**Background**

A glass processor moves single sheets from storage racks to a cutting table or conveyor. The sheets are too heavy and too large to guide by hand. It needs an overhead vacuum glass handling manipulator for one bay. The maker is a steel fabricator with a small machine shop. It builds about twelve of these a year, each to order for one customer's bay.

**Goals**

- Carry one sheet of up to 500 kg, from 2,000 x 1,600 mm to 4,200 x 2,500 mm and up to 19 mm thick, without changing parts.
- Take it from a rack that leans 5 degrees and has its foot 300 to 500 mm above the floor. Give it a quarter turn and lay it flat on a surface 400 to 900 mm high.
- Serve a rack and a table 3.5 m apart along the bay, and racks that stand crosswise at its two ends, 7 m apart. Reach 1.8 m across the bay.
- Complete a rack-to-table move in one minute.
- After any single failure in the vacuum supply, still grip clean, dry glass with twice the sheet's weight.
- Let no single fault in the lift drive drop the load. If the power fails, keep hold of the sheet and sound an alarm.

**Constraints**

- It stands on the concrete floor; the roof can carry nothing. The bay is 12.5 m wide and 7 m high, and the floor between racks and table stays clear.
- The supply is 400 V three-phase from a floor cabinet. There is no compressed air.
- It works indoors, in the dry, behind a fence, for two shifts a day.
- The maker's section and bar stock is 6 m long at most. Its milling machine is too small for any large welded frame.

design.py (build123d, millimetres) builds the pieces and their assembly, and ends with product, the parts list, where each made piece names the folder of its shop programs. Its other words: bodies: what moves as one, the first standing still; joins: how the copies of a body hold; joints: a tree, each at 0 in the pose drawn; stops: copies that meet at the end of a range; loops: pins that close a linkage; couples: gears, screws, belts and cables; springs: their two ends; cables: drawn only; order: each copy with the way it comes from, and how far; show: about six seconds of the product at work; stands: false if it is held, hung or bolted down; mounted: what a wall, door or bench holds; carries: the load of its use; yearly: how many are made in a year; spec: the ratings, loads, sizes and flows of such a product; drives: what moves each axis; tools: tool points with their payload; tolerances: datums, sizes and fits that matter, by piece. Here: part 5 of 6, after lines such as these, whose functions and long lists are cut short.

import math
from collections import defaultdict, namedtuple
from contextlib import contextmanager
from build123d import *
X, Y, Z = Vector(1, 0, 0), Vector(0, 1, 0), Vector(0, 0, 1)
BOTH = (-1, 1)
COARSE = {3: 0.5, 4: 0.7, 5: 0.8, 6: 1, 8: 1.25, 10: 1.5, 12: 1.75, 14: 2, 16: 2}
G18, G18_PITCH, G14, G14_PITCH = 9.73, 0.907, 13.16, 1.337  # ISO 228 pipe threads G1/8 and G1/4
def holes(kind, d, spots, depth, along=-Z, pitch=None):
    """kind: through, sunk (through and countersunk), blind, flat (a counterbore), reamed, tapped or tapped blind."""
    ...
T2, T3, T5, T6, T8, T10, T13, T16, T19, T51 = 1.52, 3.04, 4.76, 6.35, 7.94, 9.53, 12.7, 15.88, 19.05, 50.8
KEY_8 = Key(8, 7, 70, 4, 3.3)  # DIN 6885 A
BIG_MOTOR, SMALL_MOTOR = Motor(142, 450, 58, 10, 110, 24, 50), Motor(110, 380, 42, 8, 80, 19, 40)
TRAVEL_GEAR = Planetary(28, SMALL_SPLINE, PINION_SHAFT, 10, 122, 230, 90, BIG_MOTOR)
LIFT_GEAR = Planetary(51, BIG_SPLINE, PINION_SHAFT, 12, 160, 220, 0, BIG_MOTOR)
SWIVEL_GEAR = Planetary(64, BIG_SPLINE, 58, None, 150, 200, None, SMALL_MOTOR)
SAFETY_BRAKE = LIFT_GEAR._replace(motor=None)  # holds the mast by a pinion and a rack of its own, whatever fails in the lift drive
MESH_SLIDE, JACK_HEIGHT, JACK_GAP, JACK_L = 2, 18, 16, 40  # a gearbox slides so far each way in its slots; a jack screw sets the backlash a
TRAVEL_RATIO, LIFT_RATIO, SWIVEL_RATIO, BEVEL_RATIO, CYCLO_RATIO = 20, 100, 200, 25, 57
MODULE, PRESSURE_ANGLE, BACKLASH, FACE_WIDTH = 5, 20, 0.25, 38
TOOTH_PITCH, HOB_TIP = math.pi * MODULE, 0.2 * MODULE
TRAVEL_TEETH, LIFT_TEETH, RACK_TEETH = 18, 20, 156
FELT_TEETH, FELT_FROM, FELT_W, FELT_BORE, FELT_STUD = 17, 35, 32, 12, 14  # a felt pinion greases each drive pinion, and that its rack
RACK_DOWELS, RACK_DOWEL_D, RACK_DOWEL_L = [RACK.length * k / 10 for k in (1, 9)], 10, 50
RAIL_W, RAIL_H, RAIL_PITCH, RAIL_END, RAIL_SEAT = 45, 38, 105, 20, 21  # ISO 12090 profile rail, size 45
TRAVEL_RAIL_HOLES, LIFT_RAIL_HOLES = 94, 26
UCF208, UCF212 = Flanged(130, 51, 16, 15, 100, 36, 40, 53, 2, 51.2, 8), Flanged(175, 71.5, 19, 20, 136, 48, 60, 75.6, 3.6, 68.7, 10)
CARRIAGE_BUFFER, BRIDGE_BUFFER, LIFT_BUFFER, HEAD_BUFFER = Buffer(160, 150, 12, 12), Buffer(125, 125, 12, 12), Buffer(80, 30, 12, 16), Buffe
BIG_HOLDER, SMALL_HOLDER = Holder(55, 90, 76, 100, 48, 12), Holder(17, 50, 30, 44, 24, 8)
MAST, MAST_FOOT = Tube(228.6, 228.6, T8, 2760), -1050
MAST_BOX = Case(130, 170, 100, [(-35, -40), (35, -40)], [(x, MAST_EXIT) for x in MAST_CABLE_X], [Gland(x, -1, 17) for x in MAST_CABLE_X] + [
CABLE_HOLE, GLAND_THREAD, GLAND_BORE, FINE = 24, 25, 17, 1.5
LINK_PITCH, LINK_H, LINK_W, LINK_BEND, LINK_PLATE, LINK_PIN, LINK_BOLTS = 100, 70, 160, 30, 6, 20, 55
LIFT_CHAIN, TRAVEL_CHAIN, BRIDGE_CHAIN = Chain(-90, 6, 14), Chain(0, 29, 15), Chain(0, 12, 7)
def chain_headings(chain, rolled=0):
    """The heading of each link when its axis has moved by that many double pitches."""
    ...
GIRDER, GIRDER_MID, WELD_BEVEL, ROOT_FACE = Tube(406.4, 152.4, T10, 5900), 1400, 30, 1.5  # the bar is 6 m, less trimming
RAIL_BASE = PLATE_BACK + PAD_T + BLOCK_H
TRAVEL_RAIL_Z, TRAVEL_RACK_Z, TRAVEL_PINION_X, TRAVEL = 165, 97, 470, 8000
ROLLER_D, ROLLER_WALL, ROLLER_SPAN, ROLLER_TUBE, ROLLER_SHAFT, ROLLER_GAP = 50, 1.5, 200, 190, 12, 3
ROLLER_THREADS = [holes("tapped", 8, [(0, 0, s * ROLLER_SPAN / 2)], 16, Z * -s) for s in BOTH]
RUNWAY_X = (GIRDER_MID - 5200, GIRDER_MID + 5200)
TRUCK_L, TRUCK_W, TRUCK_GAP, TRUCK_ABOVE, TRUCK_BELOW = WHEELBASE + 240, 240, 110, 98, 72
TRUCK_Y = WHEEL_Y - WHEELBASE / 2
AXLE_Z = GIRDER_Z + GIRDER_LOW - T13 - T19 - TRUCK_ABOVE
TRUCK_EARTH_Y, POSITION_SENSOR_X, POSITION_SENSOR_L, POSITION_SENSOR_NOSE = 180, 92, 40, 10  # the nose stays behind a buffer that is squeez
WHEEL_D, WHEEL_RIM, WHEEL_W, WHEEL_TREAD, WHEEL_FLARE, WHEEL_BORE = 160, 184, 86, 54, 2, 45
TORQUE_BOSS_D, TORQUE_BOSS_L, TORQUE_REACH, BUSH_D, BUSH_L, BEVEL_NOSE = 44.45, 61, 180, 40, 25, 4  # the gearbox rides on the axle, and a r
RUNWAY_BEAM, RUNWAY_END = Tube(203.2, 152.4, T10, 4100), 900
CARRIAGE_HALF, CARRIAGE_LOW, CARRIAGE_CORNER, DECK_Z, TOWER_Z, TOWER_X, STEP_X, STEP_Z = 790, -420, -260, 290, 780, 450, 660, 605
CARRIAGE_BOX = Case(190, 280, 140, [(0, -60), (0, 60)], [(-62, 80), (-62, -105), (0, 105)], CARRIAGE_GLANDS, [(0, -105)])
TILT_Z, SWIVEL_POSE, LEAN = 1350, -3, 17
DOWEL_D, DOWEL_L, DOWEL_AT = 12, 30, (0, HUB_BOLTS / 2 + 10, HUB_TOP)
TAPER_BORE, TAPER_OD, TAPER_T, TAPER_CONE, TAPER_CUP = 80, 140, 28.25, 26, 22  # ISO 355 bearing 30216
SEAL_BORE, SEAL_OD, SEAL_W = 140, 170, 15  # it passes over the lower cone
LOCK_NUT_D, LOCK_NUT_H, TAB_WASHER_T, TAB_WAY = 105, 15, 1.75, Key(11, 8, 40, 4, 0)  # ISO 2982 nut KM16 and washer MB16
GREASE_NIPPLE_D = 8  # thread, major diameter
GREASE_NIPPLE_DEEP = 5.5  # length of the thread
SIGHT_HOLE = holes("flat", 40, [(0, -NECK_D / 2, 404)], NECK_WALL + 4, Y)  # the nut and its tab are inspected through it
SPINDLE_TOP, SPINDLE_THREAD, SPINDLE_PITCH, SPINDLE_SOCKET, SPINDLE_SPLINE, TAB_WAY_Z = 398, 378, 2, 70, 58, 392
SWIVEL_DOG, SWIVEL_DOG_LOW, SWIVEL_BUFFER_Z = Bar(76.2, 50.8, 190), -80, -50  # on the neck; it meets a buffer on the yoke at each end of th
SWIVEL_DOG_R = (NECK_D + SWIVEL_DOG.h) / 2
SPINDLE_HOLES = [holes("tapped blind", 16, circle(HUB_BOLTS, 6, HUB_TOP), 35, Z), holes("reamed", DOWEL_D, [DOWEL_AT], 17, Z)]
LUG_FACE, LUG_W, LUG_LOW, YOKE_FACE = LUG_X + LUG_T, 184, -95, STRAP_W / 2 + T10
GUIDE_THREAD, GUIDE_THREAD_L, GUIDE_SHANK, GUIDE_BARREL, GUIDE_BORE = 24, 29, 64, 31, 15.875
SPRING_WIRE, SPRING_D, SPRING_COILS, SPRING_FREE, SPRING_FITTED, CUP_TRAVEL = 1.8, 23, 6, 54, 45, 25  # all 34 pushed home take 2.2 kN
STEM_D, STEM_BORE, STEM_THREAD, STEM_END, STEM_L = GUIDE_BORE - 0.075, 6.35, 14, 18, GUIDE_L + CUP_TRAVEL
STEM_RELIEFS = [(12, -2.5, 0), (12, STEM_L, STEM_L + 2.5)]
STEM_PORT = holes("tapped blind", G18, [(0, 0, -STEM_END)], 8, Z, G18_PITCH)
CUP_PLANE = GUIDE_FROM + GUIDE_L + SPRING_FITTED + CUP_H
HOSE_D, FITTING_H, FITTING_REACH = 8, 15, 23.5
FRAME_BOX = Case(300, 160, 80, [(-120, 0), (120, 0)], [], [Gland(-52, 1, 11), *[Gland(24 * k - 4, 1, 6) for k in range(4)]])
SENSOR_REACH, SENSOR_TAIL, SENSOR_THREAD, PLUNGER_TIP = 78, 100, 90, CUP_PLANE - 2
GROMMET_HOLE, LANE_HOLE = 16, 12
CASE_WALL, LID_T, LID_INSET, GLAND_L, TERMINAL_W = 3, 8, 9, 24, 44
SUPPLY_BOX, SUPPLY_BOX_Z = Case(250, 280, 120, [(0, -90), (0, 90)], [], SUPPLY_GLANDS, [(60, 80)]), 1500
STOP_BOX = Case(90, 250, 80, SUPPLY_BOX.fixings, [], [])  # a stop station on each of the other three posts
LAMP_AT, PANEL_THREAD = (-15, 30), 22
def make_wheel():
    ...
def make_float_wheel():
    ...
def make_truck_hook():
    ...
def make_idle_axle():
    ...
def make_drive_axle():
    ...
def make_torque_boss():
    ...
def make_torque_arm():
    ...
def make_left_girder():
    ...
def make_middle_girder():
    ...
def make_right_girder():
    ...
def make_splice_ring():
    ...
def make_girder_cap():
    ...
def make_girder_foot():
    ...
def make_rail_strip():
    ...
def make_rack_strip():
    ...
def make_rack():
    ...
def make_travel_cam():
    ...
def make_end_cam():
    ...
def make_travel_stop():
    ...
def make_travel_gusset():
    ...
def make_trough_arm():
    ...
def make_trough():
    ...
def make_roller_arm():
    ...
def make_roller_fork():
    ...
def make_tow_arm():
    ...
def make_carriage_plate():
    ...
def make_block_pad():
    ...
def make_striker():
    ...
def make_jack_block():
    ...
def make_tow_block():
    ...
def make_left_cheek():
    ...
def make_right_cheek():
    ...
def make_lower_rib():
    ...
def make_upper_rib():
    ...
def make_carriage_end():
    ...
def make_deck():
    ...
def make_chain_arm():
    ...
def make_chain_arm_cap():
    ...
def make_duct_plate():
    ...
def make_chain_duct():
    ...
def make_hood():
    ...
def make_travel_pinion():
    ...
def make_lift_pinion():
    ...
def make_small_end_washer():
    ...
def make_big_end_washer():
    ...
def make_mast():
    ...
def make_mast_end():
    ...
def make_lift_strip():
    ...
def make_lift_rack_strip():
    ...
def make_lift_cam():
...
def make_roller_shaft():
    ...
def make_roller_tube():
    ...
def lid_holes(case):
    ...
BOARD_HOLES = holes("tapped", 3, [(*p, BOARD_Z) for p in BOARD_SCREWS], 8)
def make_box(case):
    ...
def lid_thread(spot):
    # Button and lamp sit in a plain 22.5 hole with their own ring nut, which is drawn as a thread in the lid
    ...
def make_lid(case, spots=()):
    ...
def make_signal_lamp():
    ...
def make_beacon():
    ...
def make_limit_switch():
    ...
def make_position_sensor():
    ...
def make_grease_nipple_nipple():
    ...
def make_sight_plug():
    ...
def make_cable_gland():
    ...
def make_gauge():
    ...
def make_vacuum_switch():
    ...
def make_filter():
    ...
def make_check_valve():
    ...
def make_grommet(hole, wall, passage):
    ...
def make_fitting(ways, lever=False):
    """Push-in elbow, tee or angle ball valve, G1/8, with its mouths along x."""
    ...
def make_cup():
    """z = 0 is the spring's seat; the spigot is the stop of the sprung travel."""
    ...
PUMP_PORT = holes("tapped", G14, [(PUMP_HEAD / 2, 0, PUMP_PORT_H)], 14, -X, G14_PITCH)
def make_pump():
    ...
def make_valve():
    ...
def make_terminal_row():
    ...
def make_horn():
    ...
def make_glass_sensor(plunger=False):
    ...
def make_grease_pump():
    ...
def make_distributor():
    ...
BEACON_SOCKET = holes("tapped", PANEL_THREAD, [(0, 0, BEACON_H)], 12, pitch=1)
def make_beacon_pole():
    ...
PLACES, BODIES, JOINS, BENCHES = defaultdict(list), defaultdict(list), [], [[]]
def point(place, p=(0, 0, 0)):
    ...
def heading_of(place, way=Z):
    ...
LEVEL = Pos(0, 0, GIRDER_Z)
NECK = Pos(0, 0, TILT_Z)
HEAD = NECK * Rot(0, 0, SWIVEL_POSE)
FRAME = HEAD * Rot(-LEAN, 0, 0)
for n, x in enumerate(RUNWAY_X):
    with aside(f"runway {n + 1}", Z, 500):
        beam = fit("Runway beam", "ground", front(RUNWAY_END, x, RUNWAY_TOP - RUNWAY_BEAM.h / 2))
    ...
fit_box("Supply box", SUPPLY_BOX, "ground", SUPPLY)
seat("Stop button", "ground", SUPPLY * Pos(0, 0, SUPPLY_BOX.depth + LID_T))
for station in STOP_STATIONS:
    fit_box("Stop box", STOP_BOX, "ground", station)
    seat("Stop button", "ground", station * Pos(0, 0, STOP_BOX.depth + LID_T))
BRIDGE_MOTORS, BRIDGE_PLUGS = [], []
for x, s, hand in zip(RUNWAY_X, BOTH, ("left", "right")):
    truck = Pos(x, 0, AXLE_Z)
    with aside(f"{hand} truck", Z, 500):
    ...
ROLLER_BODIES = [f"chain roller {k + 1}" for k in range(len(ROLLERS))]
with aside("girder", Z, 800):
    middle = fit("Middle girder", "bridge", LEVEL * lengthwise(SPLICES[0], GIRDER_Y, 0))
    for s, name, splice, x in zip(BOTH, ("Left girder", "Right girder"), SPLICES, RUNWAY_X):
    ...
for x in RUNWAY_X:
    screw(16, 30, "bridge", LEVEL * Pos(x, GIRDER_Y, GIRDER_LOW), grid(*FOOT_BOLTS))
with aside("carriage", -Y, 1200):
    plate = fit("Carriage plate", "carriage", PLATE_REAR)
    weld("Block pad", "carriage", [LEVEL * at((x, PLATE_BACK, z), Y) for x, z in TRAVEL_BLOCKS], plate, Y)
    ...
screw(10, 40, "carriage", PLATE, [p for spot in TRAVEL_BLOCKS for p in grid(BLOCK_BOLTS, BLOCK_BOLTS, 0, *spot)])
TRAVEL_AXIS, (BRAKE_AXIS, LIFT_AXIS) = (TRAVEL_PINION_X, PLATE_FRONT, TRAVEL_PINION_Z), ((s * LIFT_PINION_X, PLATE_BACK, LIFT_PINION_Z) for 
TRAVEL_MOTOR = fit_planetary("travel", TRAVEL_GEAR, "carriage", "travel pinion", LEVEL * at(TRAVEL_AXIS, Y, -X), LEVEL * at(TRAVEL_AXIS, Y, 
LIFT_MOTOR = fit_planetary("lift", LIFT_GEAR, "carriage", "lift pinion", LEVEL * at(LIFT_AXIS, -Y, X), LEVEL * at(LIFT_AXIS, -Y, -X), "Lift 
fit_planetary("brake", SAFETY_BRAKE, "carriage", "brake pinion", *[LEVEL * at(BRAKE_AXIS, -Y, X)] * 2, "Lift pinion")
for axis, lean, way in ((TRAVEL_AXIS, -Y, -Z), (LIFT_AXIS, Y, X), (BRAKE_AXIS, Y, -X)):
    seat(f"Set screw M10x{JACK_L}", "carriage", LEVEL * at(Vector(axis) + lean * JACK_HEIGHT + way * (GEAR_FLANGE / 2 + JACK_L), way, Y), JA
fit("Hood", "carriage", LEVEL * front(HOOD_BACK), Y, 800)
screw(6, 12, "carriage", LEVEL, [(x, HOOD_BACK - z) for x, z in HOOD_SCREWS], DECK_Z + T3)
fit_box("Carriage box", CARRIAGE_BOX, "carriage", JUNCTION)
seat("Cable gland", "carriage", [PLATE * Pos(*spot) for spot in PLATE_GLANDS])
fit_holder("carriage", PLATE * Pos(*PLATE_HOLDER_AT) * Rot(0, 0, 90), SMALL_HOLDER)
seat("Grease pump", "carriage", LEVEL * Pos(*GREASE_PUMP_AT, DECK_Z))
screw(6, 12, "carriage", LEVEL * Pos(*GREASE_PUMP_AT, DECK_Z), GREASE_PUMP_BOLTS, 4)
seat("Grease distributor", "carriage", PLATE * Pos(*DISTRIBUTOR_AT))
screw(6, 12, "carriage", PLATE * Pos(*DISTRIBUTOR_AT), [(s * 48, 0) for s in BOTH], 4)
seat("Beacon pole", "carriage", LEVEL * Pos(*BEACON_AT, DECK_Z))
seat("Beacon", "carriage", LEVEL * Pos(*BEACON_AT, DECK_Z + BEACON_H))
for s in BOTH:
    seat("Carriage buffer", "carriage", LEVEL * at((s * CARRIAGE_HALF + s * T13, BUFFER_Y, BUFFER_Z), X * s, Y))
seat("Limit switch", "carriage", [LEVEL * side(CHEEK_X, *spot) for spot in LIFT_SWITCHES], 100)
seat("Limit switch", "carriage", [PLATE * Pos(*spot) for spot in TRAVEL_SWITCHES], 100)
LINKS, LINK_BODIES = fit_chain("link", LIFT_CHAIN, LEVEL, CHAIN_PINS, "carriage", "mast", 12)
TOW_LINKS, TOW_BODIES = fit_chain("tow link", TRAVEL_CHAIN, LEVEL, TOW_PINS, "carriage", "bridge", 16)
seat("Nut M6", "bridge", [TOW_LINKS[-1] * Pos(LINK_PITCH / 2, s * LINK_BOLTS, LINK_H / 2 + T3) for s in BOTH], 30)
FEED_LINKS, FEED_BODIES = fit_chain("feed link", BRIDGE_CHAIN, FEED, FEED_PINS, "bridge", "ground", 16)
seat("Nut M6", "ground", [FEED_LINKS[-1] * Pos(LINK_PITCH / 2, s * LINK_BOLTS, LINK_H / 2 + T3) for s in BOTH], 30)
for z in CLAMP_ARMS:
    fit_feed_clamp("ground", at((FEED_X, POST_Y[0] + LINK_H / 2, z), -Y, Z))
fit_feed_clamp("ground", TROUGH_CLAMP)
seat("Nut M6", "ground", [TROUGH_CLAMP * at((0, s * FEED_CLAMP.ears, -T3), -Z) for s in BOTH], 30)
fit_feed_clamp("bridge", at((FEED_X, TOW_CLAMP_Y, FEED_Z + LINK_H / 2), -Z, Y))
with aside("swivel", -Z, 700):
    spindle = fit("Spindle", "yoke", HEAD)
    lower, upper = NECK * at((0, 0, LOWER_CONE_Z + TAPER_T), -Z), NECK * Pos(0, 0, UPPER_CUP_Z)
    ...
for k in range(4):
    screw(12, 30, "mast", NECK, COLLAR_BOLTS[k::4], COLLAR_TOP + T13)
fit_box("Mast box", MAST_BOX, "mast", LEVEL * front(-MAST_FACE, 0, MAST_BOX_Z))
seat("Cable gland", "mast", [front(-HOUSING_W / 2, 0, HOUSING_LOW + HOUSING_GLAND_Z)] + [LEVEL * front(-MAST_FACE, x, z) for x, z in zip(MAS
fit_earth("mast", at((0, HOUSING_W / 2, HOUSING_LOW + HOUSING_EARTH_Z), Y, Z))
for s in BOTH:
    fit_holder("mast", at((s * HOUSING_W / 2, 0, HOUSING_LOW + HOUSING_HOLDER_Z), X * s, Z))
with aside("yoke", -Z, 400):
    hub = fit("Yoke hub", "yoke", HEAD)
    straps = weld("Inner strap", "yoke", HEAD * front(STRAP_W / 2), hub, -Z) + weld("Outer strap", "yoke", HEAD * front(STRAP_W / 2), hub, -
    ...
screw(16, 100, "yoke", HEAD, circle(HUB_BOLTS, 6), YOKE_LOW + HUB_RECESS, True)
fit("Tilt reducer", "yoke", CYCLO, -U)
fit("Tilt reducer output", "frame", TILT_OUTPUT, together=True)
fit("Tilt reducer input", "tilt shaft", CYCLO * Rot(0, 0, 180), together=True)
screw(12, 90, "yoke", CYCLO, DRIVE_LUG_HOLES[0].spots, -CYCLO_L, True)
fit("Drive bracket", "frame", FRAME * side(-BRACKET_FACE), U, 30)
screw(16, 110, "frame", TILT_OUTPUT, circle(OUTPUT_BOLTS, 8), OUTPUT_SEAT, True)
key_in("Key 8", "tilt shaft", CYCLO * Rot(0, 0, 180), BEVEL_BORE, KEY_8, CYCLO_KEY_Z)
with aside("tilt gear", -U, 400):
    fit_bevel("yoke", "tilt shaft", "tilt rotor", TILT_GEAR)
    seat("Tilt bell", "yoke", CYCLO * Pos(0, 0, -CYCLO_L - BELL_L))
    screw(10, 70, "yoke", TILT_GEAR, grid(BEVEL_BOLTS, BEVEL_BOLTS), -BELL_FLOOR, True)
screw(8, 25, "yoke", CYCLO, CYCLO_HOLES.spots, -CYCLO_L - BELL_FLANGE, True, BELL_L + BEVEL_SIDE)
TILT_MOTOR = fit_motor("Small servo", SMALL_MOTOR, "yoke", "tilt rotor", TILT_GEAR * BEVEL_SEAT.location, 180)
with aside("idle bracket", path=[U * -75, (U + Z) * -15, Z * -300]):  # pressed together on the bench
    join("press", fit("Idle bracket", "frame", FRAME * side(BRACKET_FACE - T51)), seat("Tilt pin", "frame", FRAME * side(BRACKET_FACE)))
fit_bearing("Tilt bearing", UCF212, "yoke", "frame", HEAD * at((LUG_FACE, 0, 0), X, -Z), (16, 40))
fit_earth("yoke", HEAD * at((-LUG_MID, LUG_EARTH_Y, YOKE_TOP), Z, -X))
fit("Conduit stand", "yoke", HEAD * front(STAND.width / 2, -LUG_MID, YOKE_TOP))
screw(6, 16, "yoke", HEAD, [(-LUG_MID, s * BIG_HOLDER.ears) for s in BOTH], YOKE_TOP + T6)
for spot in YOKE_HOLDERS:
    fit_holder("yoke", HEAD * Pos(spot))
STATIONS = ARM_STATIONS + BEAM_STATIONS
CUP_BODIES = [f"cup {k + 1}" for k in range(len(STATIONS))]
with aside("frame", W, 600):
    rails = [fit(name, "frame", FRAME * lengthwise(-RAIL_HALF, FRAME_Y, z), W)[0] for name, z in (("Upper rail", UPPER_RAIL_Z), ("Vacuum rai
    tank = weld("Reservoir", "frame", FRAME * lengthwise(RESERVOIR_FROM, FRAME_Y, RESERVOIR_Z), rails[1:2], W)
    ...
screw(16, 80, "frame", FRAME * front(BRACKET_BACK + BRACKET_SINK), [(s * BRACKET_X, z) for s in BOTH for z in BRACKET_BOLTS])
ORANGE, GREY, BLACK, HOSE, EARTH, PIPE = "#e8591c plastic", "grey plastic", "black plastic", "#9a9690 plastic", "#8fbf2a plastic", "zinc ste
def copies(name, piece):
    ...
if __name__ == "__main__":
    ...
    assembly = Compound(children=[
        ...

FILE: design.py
        *copies("Torque boss", make_torque_boss()),  # Torque boss
        *copies("Idle axle", make_idle_axle()),  # Idle axle
        *copies("Wheel", make_wheel()),  # Wheel
        *copies("Float wheel", make_float_wheel()),  # Float wheel
        *copies("Wheel bearing", make_bearing_housing(UCF208)),  # Wheel bearing
        *copies("Wheel bearing ring", make_bearing_ring(UCF208)),  # Wheel bearing ring
        *copies("Screw M14x30", make_cap_screw(14, 30)),  # Screw M14x30
        *copies("Set screw M8x8", make_set_screw(8, 8)),  # Set screw M8x8
        *copies("Bridge buffer", make_buffer(BRIDGE_BUFFER)),  # Bridge buffer
        *copies("Drive axle", make_drive_axle()),  # Drive axle
        *copies("Position sensor", make_position_sensor()),  # Position sensor
        *copies("Key 8", make_key(KEY_8)),  # Key 8
        *copies("Bevel gearbox", make_bevel_case()),  # Bevel gearbox
        *copies("Bevel gearbox output", make_bevel_output()),  # Bevel gearbox output
        *copies("Bevel gearbox input", make_gear_input(SMALL_MOTOR)),  # Bevel gearbox input
        *copies("Torque arm", make_torque_arm()),  # Torque arm
        *copies("Screw M10x35", make_cap_screw(10, 35)),  # Screw M10x35
        *copies("Torque bush", make_torque_bush()),  # Torque bush
        *copies("Small end washer", make_small_end_washer()),  # Small end washer
        *copies("Screw M16x50", make_cap_screw(16, 50)),  # Screw M16x50
        *copies("Truck hook", make_truck_hook()),  # Truck hook
        *copies("Screw M16x30", make_cap_screw(16, 30)),  # Screw M16x30
        *copies("Small servo", make_motor_case(SMALL_MOTOR)),  # Small servo
        *copies("Small servo rotor", make_motor_rotor(SMALL_MOTOR)),  # Small servo rotor
        *copies("Screw M8x30", make_cap_screw(8, 30)),  # Screw M8x30
        *copies("Left girder", make_left_girder()),  # Left girder
        *copies("Middle girder", make_middle_girder()),  # Middle girder
        *copies("Right girder", make_right_girder()),  # Right girder
        *copies("Splice ring", make_splice_ring()),  # Splice ring
        *copies("Girder cap", make_girder_cap()),  # Girder cap
        *copies("Girder foot", make_girder_foot()),  # Girder foot
        *copies("Rail strip", make_rail_strip()),  # Rail strip
        *copies("Travel stop", make_travel_stop()),  # Travel stop
        *copies("Travel gusset", make_travel_gusset()),  # Travel gusset
        *copies("Rack strip", make_rack_strip()),  # Rack strip
        *copies("Trough arm", make_trough_arm()),  # Trough arm
        *copies("Trough", make_trough()),  # Trough
        *copies("Tow arm", make_tow_arm()),  # Tow arm
        *copies("Roller arm", make_roller_arm()),  # Roller arm
        *copies("Roller fork", make_roller_fork()),  # Roller fork
        *copies("Roller shaft", make_roller_shaft()),  # Roller shaft
        *copies("Roller tube", make_roller_tube()),  # Roller tube
        *copies("Screw with thread lock M8x20", make_cap_screw(8, 20)),  # Screw with thread lock M8x20
        *copies("Rack", make_rack()),  # Rack
        *copies("Screw M10x55", make_cap_screw(10, 55)),  # Screw M10x55
        *copies("Rack dowel", make_dowel(RACK_DOWEL_D, RACK_DOWEL_L)),  # Rack dowel
        *copies("Travel cam", make_travel_cam()),  # Travel cam
        *copies("End cam", make_end_cam()),  # End cam
        *copies("Sunk screw M6x20", make_sunk_screw(6, 20)),  # Sunk screw M6x20
        *copies("Travel rail", make_rail(TRAVEL_RAIL_HOLES)),  # Travel rail
        *copies("Travel block", make_rail_block()),  # Travel block
        *copies("Screw M12x35", make_cap_screw(12, 35)),  # Screw M12x35
        *copies("Conduit holder", make_holder(BIG_HOLDER)),  # Conduit holder
        *copies("Screw M6x20", make_cap_screw(6, 20)),  # Screw M6x20
        *copies("Nut M6", make_nut(6, 10, 5.2)),  # Nut M6
        *copies("Cable holder", make_holder(SMALL_HOLDER)),  # Cable holder
        *copies("Screw M6x16", make_cap_screw(6, 16)),  # Screw M6x16
        *copies("Carriage plate", make_carriage_plate()),  # Carriage plate
        *copies("Block pad", make_block_pad()),  # Block pad
        *copies("Striker", make_striker()),  # Striker
        *copies("Jack block", make_jack_block()),  # Jack block
        *copies("Left cheek", make_left_cheek()),  # Left cheek
        *copies("Right cheek", make_right_cheek()),  # Right cheek
        *copies("Lower rib", make_lower_rib()),  # Lower rib
        *copies("Upper rib", make_upper_rib()),  # Upper rib
        *copies("Carriage end", make_carriage_end()),  # Carriage end
        *copies("Deck", make_deck()),  # Deck
        *copies("Tow block", make_tow_block()),  # Tow block
        *copies("Chain arm", make_chain_arm()),  # Chain arm
        *copies("Chain arm cap", make_chain_arm_cap()),  # Chain arm cap
        *copies("Duct plate", make_duct_plate()),  # Duct plate
        *copies("Chain duct", make_chain_duct()),  # Chain duct
        *copies("Screw M6x8", make_cap_screw(6, 8)),  # Screw M6x8
        *copies("Mast", make_mast()),  # Mast
        *copies("Lift strip", make_lift_strip()),  # Lift strip
        *copies("Lift rack strip", make_lift_rack_strip()),  # Lift rack strip
        *copies("Mast end", make_mast_end()),  # Mast end
        *copies("Chain bracket", make_chain_bracket()),  # Chain bracket
        *copies("Front housing", make_front_housing()),  # Front housing
        *copies("Rear housing", make_rear_housing()),  # Rear housing
        *copies("Housing foot", make_housing_foot()),  # Housing foot
        *copies("Lift cam", make_lift_cam()),  # Lift cam
        *copies("Lift rail", make_rail(LIFT_RAIL_HOLES)),  # Lift rail
        *copies("Lift block", make_rail_block()),  # Lift block
        *copies("Lift buffer", make_buffer(LIFT_BUFFER)),  # Lift buffer
        *copies("Screw M10x40", make_cap_screw(10, 40)),  # Screw M10x40
        *copies("Felt pinion axle", make_felt_axle()),  # Felt pinion axle
        *copies("Felt pinion", make_felt_pinion()),  # Felt pinion
        *copies("Travel gearbox", make_planetary_case(TRAVEL_GEAR)),  # Travel gearbox
        *copies("Travel gearbox output", make_planetary_output(TRAVEL_GEAR)),  # Travel gearbox output
        *copies("Travel gearbox input", make_gear_input(TRAVEL_GEAR.motor)),  # Travel gearbox input
        *copies("Travel pinion", make_travel_pinion()),  # Travel pinion
        *copies("Washer M12", make_slot_washer()),  # Washer M12
        *copies("Screw M12x40", make_cap_screw(12, 40)),  # Screw M12x40
        *copies("Screw M12x30", make_cap_screw(12, 30)),  # Screw M12x30
        *copies("Big servo", make_motor_case(BIG_MOTOR)),  # Big servo
        *copies("Big servo rotor", make_motor_rotor(BIG_MOTOR)),  # Big servo rotor
        *copies("Screw M10x30", make_cap_screw(10, 30)),  # Screw M10x30
        *copies("Lift gearbox", make_planetary_case(LIFT_GEAR)),  # Lift gearbox
        *copies("Lift gearbox output", make_planetary_output(LIFT_GEAR)),  # Lift gearbox output
        *copies("Lift gearbox input", make_gear_input(LIFT_GEAR.motor)),  # Lift gearbox input
        *copies("Lift pinion", make_lift_pinion()),  # Lift pinion
        *copies("Big end washer", make_big_end_washer()),  # Big end washer
        *copies("Safety brake", make_planetary_case(SAFETY_BRAKE)),  # Safety brake
        *copies("Safety brake output", make_planetary_output(SAFETY_BRAKE)),  # Safety brake output
        *copies("Set screw M10x40", make_set_screw(10, JACK_L)),  # Set screw M10x40
        *copies("Hood", make_hood()),  # Hood
        *copies("Carriage box", make_box(CARRIAGE_BOX)),  # Carriage box
        *copies("Carriage box lid", make_lid(CARRIAGE_BOX)),  # Carriage box lid
        *copies("Cable gland", make_cable_gland()),  # Cable gland
        *copies("Grease pump", make_grease_pump()),  # Grease pump
        *copies("Grease distributor", make_distributor()),  # Grease distributor
        *copies("Beacon pole", make_beacon_pole()),  # Beacon pole
        *copies("Beacon", make_beacon()),  # Beacon
        *copies("Carriage buffer", make_buffer(CARRIAGE_BUFFER)),  # Carriage buffer
        *copies("Limit switch", make_limit_switch()),  # Limit switch
        *copies("Chain end", make_chain_link(end=True)),  # Chain end
        *copies("Chain link", make_chain_link()),  # Chain link
        *copies("Feed clamp", make_feed_clamp()),  # Feed clamp
        *copies("Spindle", make_spindle()),  # Spindle
        *copies("Bearing spacer", make_bearing_spacer()),  # Bearing spacer
        *copies("Neck", make_neck()),  # Neck
        *copies("Swivel dog", make_swivel_dog()),  # Swivel dog
        *copies("Swivel bearing cup", make_taper_cup()),  # Swivel bearing cup
        *copies("Swivel bearing cone", make_taper_cone()),  # Swivel bearing cone
        *copies("Shaft seal", make_shaft_seal()),  # Shaft seal
        *copies("Tab washer", make_tab_washer()),  # Tab washer
        *copies("Lock nut", make_lock_nut()),  # Lock nut
        *copies("Neck head", make_neck_head()),  # Neck head
        *copies("Collar", make_collar()),  # Collar
        *copies("Screw M12x100", make_cap_screw(12, 100)),  # Screw M12x100
        *copies("Grease nipple", make_grease_nipple_nipple()),  # Grease nipple
        *copies("Sight plug", make_sight_plug()),  # Sight plug

        *copies("Swivel gearbox", make_planetary_case(SWIVEL_GEAR)),  # Swivel gearbox
        *copies("Swivel gearbox output", make_planetary_output(SWIVEL_GEAR)),  # Swivel gearbox output
        *copies("Swivel gearbox input", make_gear_input(SWIVEL_GEAR.motor)),  # Swivel gearbox input
        *copies("Mast box", make_box(MAST_BOX)),  # Mast box
        *copies("Cable grommet", make_grommet(CABLE_HOLE, CASE_WALL + T8, GLAND_BORE)),  # Cable grommet
        *copies("Mast box lid", make_lid(MAST_BOX)),  # Mast box lid
        *copies("Yoke hub", make_yoke_hub()),  # Yoke hub
        *copies("Inner strap", make_inner_strap()),  # Inner strap
        *copies("Outer strap", make_outer_strap()),  # Outer strap
        *copies("Yoke side", make_yoke_side()),  # Yoke side
        *copies("Drive lug", make_drive_lug()),  # Drive lug
        *copies("Bearing lug", make_bearing_lug()),  # Bearing lug
        *copies("Swivel stop", make_swivel_stop()),  # Swivel stop
        *copies("Tilt stop", make_tilt_stop()),  # Tilt stop
        *copies("Head buffer", make_buffer(HEAD_BUFFER)),  # Head buffer
        *copies("Dowel", make_dowel(DOWEL_D, DOWEL_L)),  # Dowel
        *copies("Screw M16x100", make_cap_screw(16, 100)),  # Screw M16x100
        *copies("Tilt reducer", make_cyclo_case()),  # Tilt reducer
        *copies("Tilt reducer output", make_cyclo_output()),  # Tilt reducer output
        *copies("Tilt reducer input", make_cyclo_input()),  # Tilt reducer input
        *copies("Screw M12x90", make_cap_screw(12, 90)),  # Screw M12x90
        *copies("Drive bracket", make_drive_bracket()),  # Drive bracket
        *copies("Screw M16x110", make_cap_screw(16, 110)),  # Screw M16x110
        *copies("Tilt bell", make_tilt_bell()),  # Tilt bell
        *copies("Screw M10x70", make_cap_screw(10, 70)),  # Screw M10x70
        *copies("Screw M8x25", make_cap_screw(8, 25)),  # Screw M8x25
        *copies("Idle bracket", make_idle_bracket()),  # Idle bracket
        *copies("Tilt pin", make_tilt_pin()),  # Tilt pin
        *copies("Tilt bearing", make_bearing_housing(UCF212)),  # Tilt bearing
        *copies("Tilt bearing ring", make_bearing_ring(UCF212)),  # Tilt bearing ring
        *copies("Screw M16x40", make_cap_screw(16, 40)),  # Screw M16x40
        *copies("Set screw M10x8", make_set_screw(10, 8)),  # Set screw M10x8
        *copies("Conduit stand", make_conduit_stand()),  # Conduit stand
        *copies("Upper rail", make_upper_rail()),  # Upper rail
        *copies("Vacuum rail", make_vacuum_rail()),  # Vacuum rail
        *copies("Lower rail", make_lower_rail()),  # Lower rail
        *copies("Reservoir", make_reservoir()),  # Reservoir
        *copies("Rail plug", make_rail_plug()),  # Rail plug
        *copies("Left upright", make_left_upright()),  # Left upright
        *copies("Arm pad", make_arm_pad()),  # Arm pad
        *copies("Frame cap", make_frame_cap()),  # Frame cap
        *copies("Short rail", make_short_rail()),  # Short rail
        *copies("Bracket pad", make_bracket_pad()),  # Bracket pad
        *copies("Right upright", make_right_upright()),  # Right upright
        *copies("Horn pad", make_horn_pad()),  # Horn pad
        *copies("Inner beam", make_inner_beam()),  # Inner beam
        *copies("Beam cap", make_beam_cap()),  # Beam cap
        *copies("Beam sleeve", make_beam_sleeve()),  # Beam sleeve
        *copies("Tapped pad", make_tapped_pad()),  # Tapped pad
        *copies("Outer beam", make_outer_beam()),  # Outer beam
        *copies("Sensor tab", make_sensor_tab()),  # Sensor tab
        *copies("Arm", make_arm()),  # Arm
        *copies("Arm root", make_arm_root()),  # Arm root
        *copies("Arm cap", make_arm_cap()),  # Arm cap
        *copies("Arm sleeve", make_arm_sleeve()),  # Arm sleeve
        *copies("Screw M12x25", make_cap_screw(12, 25)),  # Screw M12x25
        *copies("Grommet", make_grommet(GROMMET_HOLE, T6, HOSE_D + 2)),  # Grommet
        *copies("Small grommet", make_grommet(LANE_HOLE, T6, HOSE_D + 0.5)),  # Small grommet
        *copies("Guide", make_guide()),  # Guide
        *copies("Guide nut", make_nut(GUIDE_THREAD, 36, 12)),  # Guide nut
        *copies("Stem", make_stem()),  # Stem
        *copies("Stem nut", make_nut(STEM_THREAD, 21, 12.8, 4.2)),  # Stem nut
        *copies("Cup spring", make_cup_spring()),  # Cup spring
        *copies("Cup", make_cup()),  # Cup
        *copies("Tee", make_fitting(BOTH)),  # Tee
        *copies("Elbow", make_fitting([1])),  # Elbow
        *copies("Hose duct", make_hose_duct()),  # Hose duct
        *copies("Wire duct", make_wire_duct()),  # Wire duct
        *copies("Riser duct", make_riser_duct()),  # Riser duct
        *copies("Valve plate", make_valve_plate()),  # Valve plate
        *copies("Manifold", make_manifold()),  # Manifold
        *copies("Branch valve", make_fitting([1], lever=True)),  # Branch valve
        *copies("Gauge", make_gauge()),  # Gauge
        *copies("Vacuum switch", make_vacuum_switch()),  # Vacuum switch
        *copies("Filter", make_filter()),  # Filter
        *copies("Screw M5x40", make_cap_screw(5, 40)),  # Screw M5x40
        *copies("Vacuum pump", make_pump()),  # Vacuum pump
        *copies("Screw M5x16", make_cap_screw(5, 16)),  # Screw M5x16
        *copies("Check valve", make_check_valve()),  # Check valve
        *copies("Solenoid valve", make_valve()),  # Solenoid valve
        *copies("Screw M5x35", make_cap_screw(5, 35)),  # Screw M5x35
        *copies("Terminal row", make_terminal_row()),  # Terminal row
        *copies("Horn", make_horn()),  # Horn
        *copies("Hose post", make_hose_post()),  # Hose post
        *copies("Box plate", make_box_plate()),  # Box plate
        *copies("Frame box", make_box(FRAME_BOX)),  # Frame box
        *copies("Board", make_board()),  # Board
        *copies("Screw M3x8", make_cap_screw(3, 8)),  # Screw M3x8
        *copies("Frame box lid", make_lid(FRAME_BOX, [LAMP_AT])),  # Frame box lid
        *copies("Signal lamp", make_signal_lamp()),  # Signal lamp
        *copies("Distance sensor", make_glass_sensor()),  # Distance sensor
        *copies("Contact sensor", make_glass_sensor(plunger=True)),  # Contact sensor
        *copies("Screw M16x80", make_cap_screw(16, 80)),  # Screw M16x80
    ])

# ======== The product
S235, S355, ZINCED = "mild steel S235", "structural steel S355", "galvanised steel DX51D"
YELLOW, BLUE, DARK, RED = "#f2c014 paint", "#2f78b7 paint", "#2b2f38 paint", "#c9331a paint"
MADE = [
    (S235, DARK, "Post, Brace, Runway beam"), (S355, DARK, "Base plate, Runway stop"),
    (S355, BLUE, "Truck side, Truck top, Truck end, Torque boss, Torque arm, Truck hook, Left girder, Middle girder, Right girder, Splice ring, Girder cap, Girder foot, Travel stop, Travel gusset"),
    (S235, BLUE, "Trough arm, Trough"), (S355, "bright steel", "Rail strip, Rack strip, Crane rail, Bearing spacer"), (S355, "blackened steel", "Small end washer, Big end washer"),
    (S355, YELLOW, "Carriage plate, Left cheek, Right cheek, Lower rib, Upper rib, Carriage end, Deck, Chain arm, Mast, Mast end, Lift strip, Lift rack strip, Housing foot, Collar, Neck"),
    (S355, YELLOW, "Block pad, Striker, Jack block, Tow block, Neck head, Swivel dog, Swivel stop, Tilt stop"),
    (S355, YELLOW, "Yoke side, Yoke hub, Drive lug, Bearing lug, Drive bracket, Idle bracket, Bracket pad, Arm, Arm root, Arm pad"),
    (S355, YELLOW, "Left upright, Right upright, Upper rail, Vacuum rail, Lower rail, Short rail, Reservoir, Inner beam, Outer beam"),
    (S235, YELLOW, "Chain arm cap, Duct plate, Hood, Chain bracket, Front housing, Rear housing, Inner strap, Outer strap, Conduit stand, Frame cap, Beam cap, Arm cap, Horn pad, Sensor tab"),
    (S235, YELLOW, "Rail plug, Tapped pad, Arm sleeve, Beam sleeve"), (S235, "zinc steel", "Valve plate, Box plate"),
    (S235, "black paint", "Travel cam, End cam, Lift cam, Hose post"), ("aluminium 6061-T6", "#3a4f73 paint", "Tilt bell"), ("aluminium 6061-T6", "black anodised aluminium", "Manifold"),
    (ZINCED, "zinc steel", "Chain duct, Hose duct, Riser duct"), ("steel DC01", "white paint", "Wire duct"),
    ("steel C45", "bright steel", "Rack"), ("steel C45", "blackened steel", "Wheel, Float wheel"), ("case-hardening steel 16MnCr5", "blackened steel", "Travel pinion, Lift pinion"),
    ("alloy steel 42CrMo4", "bright steel", "Idle axle, Drive axle, Spindle, Tilt pin"), ("brass C360", "nickel", "Guide"),
    ("stainless steel 304", "stainless steel", "Stem"), ("spring steel", "zinc steel", "Cup spring"), ("FR4", "green plastic", "Board"),
    (S235, BLUE, "Roller arm, Roller fork, Tow arm"), (S235, DARK, "Trough hanger, Clamp arm")]


def male(d, pitch, start, end):
    return [{"male": True, "d": d, "pitch": pitch, "from": [0, 0, start], "to": [0, 0, end]}]


def female(*rows):
    return [{"male": False, "d": row.d, "pitch": row.pitch, "from": list(p), "to": list(Vector(p) + Vector(row.along) * row.depth)} for row in rows for p in row.spots]


def bought(name, finish, grams, threads=(), material="steel"):
    return {"bought": name, "finish": finish, "material": material, "grams": grams, **({"threads": list(threads)} if threads else {})}


PIECES = {name: {"folder": name.lower().replace(" ", "_"), "material": material, "finish": finish} for material, finish, names in MADE for name in names.split(", ")}
PIECES["Runway trough"] = PIECES["Trough"] | {"finish": DARK}
PIECES["Guide"]["threads"] = male(GUIDE_THREAD, FINE, 0, GUIDE_THREAD_L)
PIECES["Stem"]["threads"] = male(STEM_THREAD, FINE, -STEM_END, STEM_RELIEFS[0][1]) + male(STEM_THREAD, FINE, STEM_RELIEFS[1][2], STEM_L + STEM_END) + female(STEM_PORT)
PIECES["Spindle"]["threads"] = male(TAPER_BORE, SPINDLE_PITCH, SPINDLE_THREAD, SPINDLE_TOP) + female(SPINDLE_HOLES[0])
# Screws are class 10.9; they, the set screws and the plain nuts go in with medium thread locker
PIECES |= {name: {"bought": f"{standard} {name.split()[-1]}", "finish": "blackened steel"} for name in PLACES for word, standard in (("Screw", "ISO4762"), ("Sunk screw", "ISO10642"), ("Set screw", "ISO4026")) if name.startswith(word)}
for name, motor, words, grams in (("Big servo", BIG_MOTOR, "142 flange, 400 V 3 kW, 10 N m rated, 30 N m peak, 24 V spring brake of 15 N m", 21000), ("Small servo", SMALL_MOTOR, "110 flange, 400 V 1.6 kW, 5.3 N m rated, 15 N m peak, 24 V spring brake of 6 N m", 11000)):
    unit = f"synchronous servo motor, {words}, 3000 rpm, multi-turn encoder, IP65"
    PIECES |= {name: bought(unit, RED, 0.75 * grams, material="aluminium"), f"{name} rotor": bought(unit, "bright steel", 0.25 * grams)}
COUPLING_GRAMS = 480
# The inverters limit each motor to its gearbox's working torque; a motor's brake puts 300, 1500 and 1200 N m on them
for name, gear, words, grams in (("Travel gearbox", TRAVEL_GEAR, f"{TRAVEL_RATIO}:1, 400 N m, 1000 N m in a stop, output bearings for 9 kN radial", 16000),
                                 ("Lift gearbox", LIFT_GEAR, f"{LIFT_RATIO}:1, 1100 N m, 2750 N m in a stop, reinforced output bearings for 25 kN radial", 30000),
                                 ("Swivel gearbox", SWIVEL_GEAR, f"{SWIVEL_RATIO}:1, 1100 N m, 2750 N m in a stop", 25000)):
    unit = f"planetary gearbox {words}, splined shaft, sealed"
    PIECES |= {name: bought(unit, RED, 0.6 * grams, female(motor_holes(gear.motor, Plane.XY.offset(-gear.length)))),
               f"{name} output": bought(unit, "bright steel", 0.4 * grams - COUPLING_GRAMS, female(*shaft_end_holes(gear))), f"{name} input": bought(unit, "bright steel", COUPLING_GRAMS)}
for name, unit, words, grams in (("Wheel bearing", UCF208, "UCF208, shaft 40", 1900), ("Tilt bearing", UCF212, "UCF212, shaft 60", 4500)):
    PIECES |= {name: bought(f"flanged bearing unit {words}", "grey paint", 0.8 * grams, material="cast iron"),
               f"{name} ring": bought(f"flanged bearing unit {words}", "bright steel", 0.2 * grams, female(grub_hole(unit)), "bearing steel 100Cr6")}
for name, count in (("Travel", TRAVEL_RAIL_HOLES), ("Lift", LIFT_RAIL_HOLES)):  # a travel rail comes as three matched lengths, drawn as one
    unit = f"profile rail and two carriages 45, {2 * RAIL_END + (count - 1) * RAIL_PITCH} long, 77 kN"
    PIECES |= {f"{name} rail": bought(unit, "ground steel", 1090 * count, material="bearing steel"), f"{name} block": bought(unit, "ground steel", 2700, female(BLOCK_HOLES), "bearing steel")}
for name, case, finish, spots, grams in (("Supply box", SUPPLY_BOX, "light grey paint", [(0, 0)], 3500), ("Carriage box", CARRIAGE_BOX, YELLOW, [], 3500),
                                         ("Mast box", MAST_BOX, "#c9c6b0 paint", [], 900), ("Frame box", FRAME_BOX, "light grey paint", [LAMP_AT], 1500), ("Stop box", STOP_BOX, YELLOW, [(0, 0)], 800)):
    unit = f"die-cast enclosure {case.w} x {case.h} x {case.depth + LID_T}, IP65, with its glands"
    PIECES |= {name: bought(unit, finish, grams, female(lid_holes(case), *[BOARD_HOLES] * (case is FRAME_BOX)), "aluminium"),
               f"{name} lid": bought(f"enclosure lid {case.w} x {case.h}", finish, grams // 4, female(*map(lid_thread, spots)), "aluminium")}
BEVEL, REDUCER = f"helical bevel gearbox {BEVEL_RATIO}:1, 200 N m, hollow shaft 30", f"cycloidal reducer {CYCLO_RATIO}:1, 3000 N m rated, 7000 N m peak, with main bearing and seals"
TAPER, CHAIN = "taper roller bearing 30216, 80 x 140 x 28.25", "energy chain 160 x 70, pitch 100, radius 190"
BRAKE, FELT = "geared safety brake 1200 N m, spring applied, 24 V 50 W, with monitoring switch", f"felt lubricating pinion, module {MODULE}, {FELT_TEETH} teeth, on its axle M10"
ROLLER = f"conveyor roller {ROLLER_D} x {ROLLER_WALL}, {ROLLER_SPAN} between frames, tapped M8"
PIECES |= {
    "Bevel gearbox": bought(BEVEL, RED, 9000, female(BEVEL_HOLES, motor_holes(SMALL_MOTOR, BEVEL_SEAT)), "cast iron"),
    "Bevel gearbox output": bought(BEVEL, "bright steel", 3000), "Bevel gearbox input": bought(BEVEL, "bright steel", 600),
    "Tilt reducer": bought(REDUCER, YELLOW, 17000, female(CYCLO_HOLES)), "Tilt reducer output": bought(REDUCER, "blackened steel", 17000), "Tilt reducer input": bought(REDUCER, "bright steel", 2200),
    "Swivel bearing cup": bought(TAPER, "ground steel", 528, material="bearing steel 100Cr6"), "Swivel bearing cone": bought(TAPER, "ground steel", 1072, material="bearing steel 100Cr6"),
    "Safety brake": bought(BRAKE, "dark grey paint", 18000), "Safety brake output": bought(BRAKE, "bright steel", 11000, female(*shaft_end_holes(SAFETY_BRAKE))),
    "Felt pinion axle": bought(FELT, "zinc steel", 120, male(10, COARSE[10], 0, -FELT_STUD)), "Felt pinion": bought(FELT, "#b9a765 plastic", 60, material="felt"),
    "Torque bush": bought(f"rubber and steel bush 16 x {BUSH_D} x {BUSH_L}, 2 kN radial", "black rubber", 70, material="rubber NR"),
    "Sight plug": bought(f"rubber blanking plug for a {SIGHT_HOLE.d} mm hole", "black rubber", 14, material="rubber NBR"),
    "Grease nipple": bought("grease nipple M8x1, DIN 71412 A, straight", "zinc steel", 4.4, male(GREASE_NIPPLE_D, 1, -GREASE_NIPPLE_DEEP, 0), "zinc steel"),
    "Tab washer": bought("tab washer MB16", "bright steel", 46),
    "Shaft seal": bought(f"rotary shaft seal {SEAL_BORE} x {SEAL_OD} x {SEAL_W}, type A, nbr", "black rubber", 170, material="rubber NBR"),
    "Lock nut": bought("shaft nut KM16, M80x2", "bright steel", 400, female(holes("tapped", TAPER_BORE, [(0, 0, 0)], LOCK_NUT_H, Z, SPINDLE_PITCH))),
    "Dowel": {"bought": f"ISO2338 {DOWEL_D}x{DOWEL_L}"}, "Rack dowel": {"bought": f"ISO2338 {RACK_DOWEL_D}x{RACK_DOWEL_L}"},
    "Guide nut": {"bought": "ISO4035 M24x1.5"}, "Stem nut": {"bought": "ISO10511 M14x1.5"}, "Nut M6": {"bought": "ISO4032 M6"}, "Washer M12": {"bought": "ISO7089 M12", "finish": "blackened steel"},
    "Key 8": bought(f"parallel key DIN6885 A {KEY_8.w} x {KEY_8.h} x {KEY_8.length}, steel C45", "bright steel", 30, material="steel C45"),
    **{name: bought(f"{kind} polyurethane buffer {b.d} x {b.length}, stud M{b.stud}", "black rubber", grams, male(b.stud, COARSE[b.stud], 0, -b.stud_length), "rubber")
       for name, kind, b, grams in (("Carriage buffer", "cellular", CARRIAGE_BUFFER, 2000), ("Bridge buffer", "cellular", BRIDGE_BUFFER, 1100),
                                    ("Lift buffer", "solid", LIFT_BUFFER, 280), ("Head buffer", "solid", HEAD_BUFFER, 170))},
    "Chain link": bought(CHAIN, BLACK, 300, material="PA6-GF30"), "Chain end": bought(f"end link with strain relief for {CHAIN}", BLACK, 330, material="PA6-GF30"),
    "Roller shaft": bought(ROLLER, "zinc steel", 170, female(*ROLLER_THREADS)), "Roller tube": bought(ROLLER, "zinc steel", 530),
    "Feed clamp": bought("strain relief clamp for nine cables, 5 to 22 mm", BLACK, 260, material="PA6"),
    "Conduit holder": bought("conduit holder for 54 mm conduit", BLACK, 350, material="PA6"), "Cable holder": bought("cable clamp for 16 mm cable", BLACK, 50, material="PA6"),
    **{name: bought(f"rubber grommet for a {hole} mm hole", "black rubber", grams, material="rubber")
       for name, hole, grams in (("Small grommet", LANE_HOLE, 1.5), ("Grommet", GROMMET_HOLE, 3), ("Cable grommet", CABLE_HOLE, 6))},
    "Earth lug": bought("ring terminal DIN 46234, M6, 6 mm2", "tin", 3, material="copper"),
    # A cup's nitrile lip and aluminium plate are drawn as one
    "Cup": bought("vacuum suction cup 200 mm with touch valve, nitrile lip on an aluminium plate, M14x1.5", "#9aa3a6 plastic", 690,
                  female(holes("tapped", STEM_THREAD, [(0, 0, CUP_TRAVEL - SPRING_FITTED)], STEM_END + 3, Z, FINE)), "aluminium"),
    "Elbow": bought("push-in elbow G1/8, 8 mm tube, swivelling", BLACK, 14, male(G18, G18_PITCH, 0, -6), "brass"),
    "Tee": bought("push-in tee G1/8, 8 mm tube, swivelling", BLACK, 18, male(G18, G18_PITCH, 0, -6), "brass"),
    "Branch valve": bought("angle ball valve G1/8, 8 mm push-in tube", BLACK, 30, male(G18, G18_PITCH, 0, -6), "brass"),
    "Vacuum pump": bought("brushless diaphragm vacuum pump 24 V 60 W, 35 l/min, -85 kPa, with enable input", "dark grey paint", 1900, female(PUMP_PORT), "aluminium"),
    "Check valve": bought("check valve G1/4, 8 mm tube", "brass", 70, male(G14, G14_PITCH, 0, -9), "brass"),
    "Solenoid valve": bought("vacuum solenoid valve 3/2, 24 V 5 W, open at rest, 8 mm tube", "#1f7fd0 plastic", 260, material="aluminium"),
    "Filter": bought("inline vacuum filter G1/4, 8 mm tube", "light grey plastic", 40, male(G14, G14_PITCH, 0, -9), "PA6"),
    "Gauge": bought("vacuum dial 40 mm, -1 to 0 bar, G1/8 rear stem", "chrome", 60, male(G18, G18_PITCH, 0, -8), "brass"),
    "Vacuum switch": bought("vacuum switch 24 V, G1/4, adjustable, with a dry contact", "stainless steel", 70, male(G14, G14_PITCH, 0, -9), "stainless steel 304"),
    "Terminal row": bought("row of 12 three-tier terminals on DIN rail, 20 A, with fuse and diode tiers", "#d9531e plastic", 380, material="PA6"),
    "Horn": bought("self-powered alarm horn 24 V 3 W with standby battery, which sounds when its hold-off line is dead", GREY, 320, material="ABS"),
    "Distance sensor": bought("ultrasonic distance sensor M18x1, 24 V", "#3f5f9a plastic", 220, male(18, 1, 0, -SENSOR_THREAD), "brass"),
    "Contact sensor": bought("glass contact sensor M18x1, 24 V, sprung plunger with 35 mm stroke", "#e8c832 plastic", 220, male(18, 1, 0, -SENSOR_THREAD), "brass"),
    "Limit switch": bought("inductive proximity switch M18x1, 24 V, 8 mm range", "black paint", 110, male(18, 1, 0, -95), "brass"),
    "Position sensor": bought("laser distance sensor M18x1, 24 V, 4 m range", "stainless steel", 90, male(18, 1, 0, -POSITION_SENSOR_L), "stainless steel 304"),
    "Cable gland": bought("cable gland M25x1.5, cable 9 to 17 mm", ORANGE, 20, male(GLAND_THREAD, FINE, 0, -8), "PA6"),
    "Signal lamp": bought("signal lamp 22 mm, LED, 24 V, red", "red plastic", 20, male(PANEL_THREAD, 1, 0, -35), "PC"),
    "Stop button": bought("latching mushroom stop button M22x1, 2 NC contacts, 24 V 2 A", "red plastic", 60, male(PANEL_THREAD, 1, 0, -45), "PA6"),
    "Beacon pole": bought("beacon pole with base and terminal element", GREY, 260, male(12, COARSE[12], 0, -T10) + female(BEACON_SOCKET), "aluminium"),
    "Beacon": bought("LED beacon 24 V 2 W, red", "#e0606a plastic", 80, male(PANEL_THREAD, 1, 0, -9), "PC"),
    "Grease pump": bought("grease pump 24 V 10 W with cartridge", "#b9a765 paint", 2200, material="aluminium"),
    "Grease distributor": bought("progressive grease distributor", "grey paint", 1100, material="aluminium")}


def joint(name, kind, on, moves, place, way=Z, **more):
    return {"name": name, "type": kind, "on": on, "moves": moves, "at": point(place), "axis": heading_of(place, way), **more}


def rotor(name, on, motor):
    piece, _, number = motor[0].rpartition("-")
    return joint(name, "hinge", on, name, PLACES[piece][int(number) - 1])


def geared(follows, drive, ratio, gearbox, number=1):
    return {"follows": follows, "drive": drive, "ratio": ratio, "between": [f"{gearbox} input-{number}", f"{gearbox} output-{number}"], "unit": True}


def chain_bends(chain, rolled=0):
    headings = chain_headings(chain, rolled)
    return [a - b for a, b in zip(headings, headings[1:])]


def chain_joints(chain, links, bodies):
    return [joint(body, "hinge", before, body, link, Y, range=[-bend - 3, LINK_BEND - bend], limp=True) for before, body, link, bend in zip(bodies, bodies[1:-1], links[1:], chain_bends(chain))]


def rolled_to(axis, chain, bodies, laid, rolled):
    """An axis after that many double pitches, with the laid links of its chain rolled to suit; the others hang free."""
    return {axis: 2 * LINK_PITCH * rolled, **{bodies[k + 1]: chain_bends(chain, rolled)[k] - chain_bends(chain)[k] for k in laid}}


def lifted(rolled):
    return rolled_to("lift", LIFT_CHAIN, LINK_BODIES, range(1, 16), rolled)


def backed(rolled):
    """Away from the rack, toward -y."""
    return {**rolled_to("bridge", BRIDGE_CHAIN, FEED_BODIES, range(8, len(FEED_BODIES) - 2), rolled), "bridge": -2 * LINK_PITCH * rolled}


def carried(step, last=7):
    """On the way from the rack to the table, turning a quarter."""
    return {**rolled_to("travel", TRAVEL_CHAIN, TOW_BODIES, range(20, len(TOW_BODIES) - 2), -step), "swivel": 90 * step / last - SWIVEL_POSE}


def swivel_reach():
    """The angle at which the dog's flank meets the rounded edge of a buffer."""
    edge = HEAD_BUFFER.d / 8
    centre = Vector(SWIVEL_DOG_R + HEAD_BUFFER.d / 2 - edge, YOKE_FACE - HEAD_BUFFER.length + edge)
    return 90 + math.degrees(math.atan2(centre.Y, centre.X) - math.asin((SWIVEL_DOG.w / 2 + edge) / centre.length))


BRIDGE_REACH = TRUCK_L / 2 + T13 + BRIDGE_BUFFER.length
BRIDGE_RANGE = [RUNWAY_END - RUNWAY_BEAM.length + BRIDGE_REACH - TRUCK_Y, RUNWAY_END - BRIDGE_REACH - TRUCK_Y]
SWIVEL_RANGE, TILT_RANGE = [s * swivel_reach() - SWIVEL_POSE for s in BOTH], [-LEAN, 90 - LEAN]
TRAVEL_RANGE = [GIRDER_MID - TRAVEL / 2, GIRDER_MID + TRAVEL / 2]
LIFT_RANGE = [TOWER_Z - MAST_FOOT - MAST.length + LIFT_BUFFER.length, CARRIAGE_LOW - MAST_FOOT - LIFT_BUFFER.length]
WHEELS = [f"{hand} {kind} wheel" for hand in ("left", "right") for kind in ("idle", "drive")]
PAYLOAD_KG = 500

product = {
    "name": "Overhead vacuum glass handling manipulator",
    "yearly": 12,
    "pieces": PIECES,
    "bodies": dict(BODIES),
    "joins": JOINS,  # all welds are MAG fillet or butt welds

    "joints": [
        joint("bridge", "slide", "ground", "bridge", Pos(RUNWAY_X[0], 0, AXLE_Z), Y, range=BRIDGE_RANGE, lifts_off=True),  # its wheels rest on the crane rails, with the hooks just clear
        joint("travel", "slide", "bridge", "carriage", LEVEL * Pos(0, RAIL_BASE, 0), X, range=TRAVEL_RANGE, after={"swivel": 90 - SWIVEL_POSE}),  # next to a runway the frame stands crosswise and nearly upright
        joint("lift", "slide", "carriage", "mast", LEVEL, range=LIFT_RANGE, after={"tilt": 90 - LEAN}),  # the lower part of the stroke lays a sheet down flat
        joint("swivel", "hinge", "mast", "yoke", NECK, range=SWIVEL_RANGE),
        joint("tilt", "hinge", "yoke", "frame", HEAD, -X, range=TILT_RANGE),
        *[joint(name, "hinge", "bridge", name, Pos(place.position), -X) for name, place in zip(WHEELS, PLACES["Wheel"] + PLACES["Float wheel"])],
        joint("travel pinion", "hinge", "carriage", "travel pinion", LEVEL * Pos(TRAVEL_AXIS), Y),
        joint("lift pinion", "hinge", "carriage", "lift pinion", LEVEL * Pos(LIFT_AXIS), Y),
        joint("brake pinion", "hinge", "carriage", "brake pinion", LEVEL * Pos(BRAKE_AXIS), Y),
        *[joint(name, "hinge", "carriage", name, Pos(place.position), Y) for name, place in zip(("travel felt", "lift felt"), PLACES["Felt pinion"])],
        joint("tilt shaft", "hinge", "yoke", "tilt shaft", HEAD, -X),
        rotor("left rotor", "bridge", BRIDGE_MOTORS[0]), rotor("right rotor", "bridge", BRIDGE_MOTORS[1]), rotor("travel rotor", "carriage", TRAVEL_MOTOR),
        rotor("lift rotor", "carriage", LIFT_MOTOR), rotor("swivel rotor", "mast", SWIVEL_MOTOR), rotor("tilt rotor", "yoke", TILT_MOTOR),
        *chain_joints(LIFT_CHAIN, LINKS, LINK_BODIES), *chain_joints(TRAVEL_CHAIN, TOW_LINKS, TOW_BODIES), *chain_joints(BRIDGE_CHAIN, FEED_LINKS, FEED_BODIES),
        *[joint(body, "hinge", "bridge", body, place) for body, place in zip(ROLLER_BODIES, PLACES["Roller tube"])],
        *[joint(body, "slide", "frame", body, place, -Z, range=[0, CUP_TRAVEL]) for body, place in zip(CUP_BODIES, PLACES["Stem"])]],
    "loops": [{"between": bodies[-2:], "at": point(links[-1]), "axis": heading_of(links[-1], Y)} for links, bodies in ((LINKS, LINK_BODIES), (TOW_LINKS, TOW_BODIES), (FEED_LINKS, FEED_BODIES))],
    "stops": [
        {"joint": "bridge", "at": BRIDGE_RANGE[0], "between": ["Bridge buffer-1", "Runway stop-2"]}, {"joint": "bridge", "at": BRIDGE_RANGE[1], "between": ["Bridge buffer-2", "Runway stop-1"]},
        *[{"joint": "travel", "at": end, "between": [f"Carriage buffer-{k + 1}", f"Travel stop-{k + 1}"]} for k, end in enumerate(TRAVEL_RANGE)],
        *[{"joint": "lift", "at": end, "between": [f"Lift buffer-{2 - k}", f"Striker-{2 - k}"]} for k, end in enumerate(LIFT_RANGE)],
        *[{"joint": "swivel", "at": end, "between": [f"Head buffer-{2 - k}", "Swivel dog-1"]} for k, end in enumerate(SWIVEL_RANGE)],
        {"joint": "tilt", "at": TILT_RANGE[0], "between": ["Drive bracket-1", "Head buffer-3"]}, {"joint": "tilt", "at": TILT_RANGE[1], "between": ["Idle bracket-1", "Head buffer-4"]},
        *[{"joint": body, "at": end, "between": [f"{piece}-{k + 1}", f"Guide-{k + 1}"]} for k, body in enumerate(CUP_BODIES) for end, piece in ((0, "Stem nut"), (CUP_TRAVEL, "Cup"))]],
    "springs": [{"copy": f"Cup spring-{k + 1}", "from": ["frame", point(place)], "to": [body, point(place, Z * SPRING_FITTED)]} for k, (body, place) in enumerate(zip(CUP_BODIES, PLACES["Cup spring"]))],
    "couples": [
        *[{"follows": name, "drive": "bridge", "ratio": math.degrees(2 / WHEEL_D), "between": [wheel, f"Crane rail-{k // 2 + 1}"], "friction": True}
          for k, (name, wheel) in enumerate(zip(WHEELS, ("Wheel-1", "Wheel-2", "Float wheel-1", "Float wheel-2")))],
        {"follows": "travel pinion", "drive": "travel", "ratio": -360 / (TRAVEL_TEETH * TOOTH_PITCH), "between": ["Travel pinion-1", "Rack-2"]},  # it runs through all four butted racks
        {"follows": "lift pinion", "drive": "lift", "ratio": 360 / (LIFT_TEETH * TOOTH_PITCH), "between": ["Lift pinion-1", "Rack-5"]},
        {"follows": "brake pinion", "drive": "lift", "ratio": -360 / (LIFT_TEETH * TOOTH_PITCH), "between": ["Lift pinion-2", "Rack-6"]},
        {"follows": "travel felt", "drive": "travel pinion", "ratio": -TRAVEL_TEETH / FELT_TEETH, "between": ["Felt pinion-1", "Travel pinion-1"]},
        {"follows": "lift felt", "drive": "lift pinion", "ratio": -LIFT_TEETH / FELT_TEETH, "between": ["Felt pinion-2", "Lift pinion-1"]},
        geared("left rotor", "left drive wheel", BEVEL_RATIO, "Bevel gearbox", 1), geared("right rotor", "right drive wheel", -BEVEL_RATIO, "Bevel gearbox", 2),
        geared("travel rotor", "travel pinion", TRAVEL_RATIO, "Travel gearbox"), geared("lift rotor", "lift pinion", -LIFT_RATIO, "Lift gearbox"),
        geared("swivel rotor", "swivel", -SWIVEL_RATIO, "Swivel gearbox"),
        geared("tilt shaft", "tilt", CYCLO_RATIO, "Tilt reducer"), geared("tilt rotor", "tilt shaft", BEVEL_RATIO, "Bevel gearbox", 3)],
    "drives": [
        {"joint": "bridge", "by": BRIDGE_MOTORS[0], "rated": 3000, "peak": 5000, "speed": 700, "brake": True},  # the rating is that of both trucks' motors, which run in step; only the left one is named
        {"joint": "travel", "by": TRAVEL_MOTOR, "rated": 4000, "peak": 8000, "speed": 500, "brake": True},
        {"joint": "lift", "by": LIFT_MOTOR, "rated": 18000, "peak": 22000, "speed": 150, "brake": True},
        {"joint": "swivel", "by": SWIVEL_MOTOR, "rated": 1000, "peak": 1100, "speed": 10, "brake": True},
        {"joint": "tilt", "by": TILT_MOTOR, "rated": 3000, "peak": 4000, "speed": 10, "brake": True}],
    "tools": [{"on": "Upper rail-1", "at": point(FRAME, (0, CUP_PLANE, 0)), "payload_kg": PAYLOAD_KG}],
    "carries": [{"on": [f"Cup-{k + 1}" for k in range(len(STATIONS))], "newtons": 9.81 * PAYLOAD_KG}],
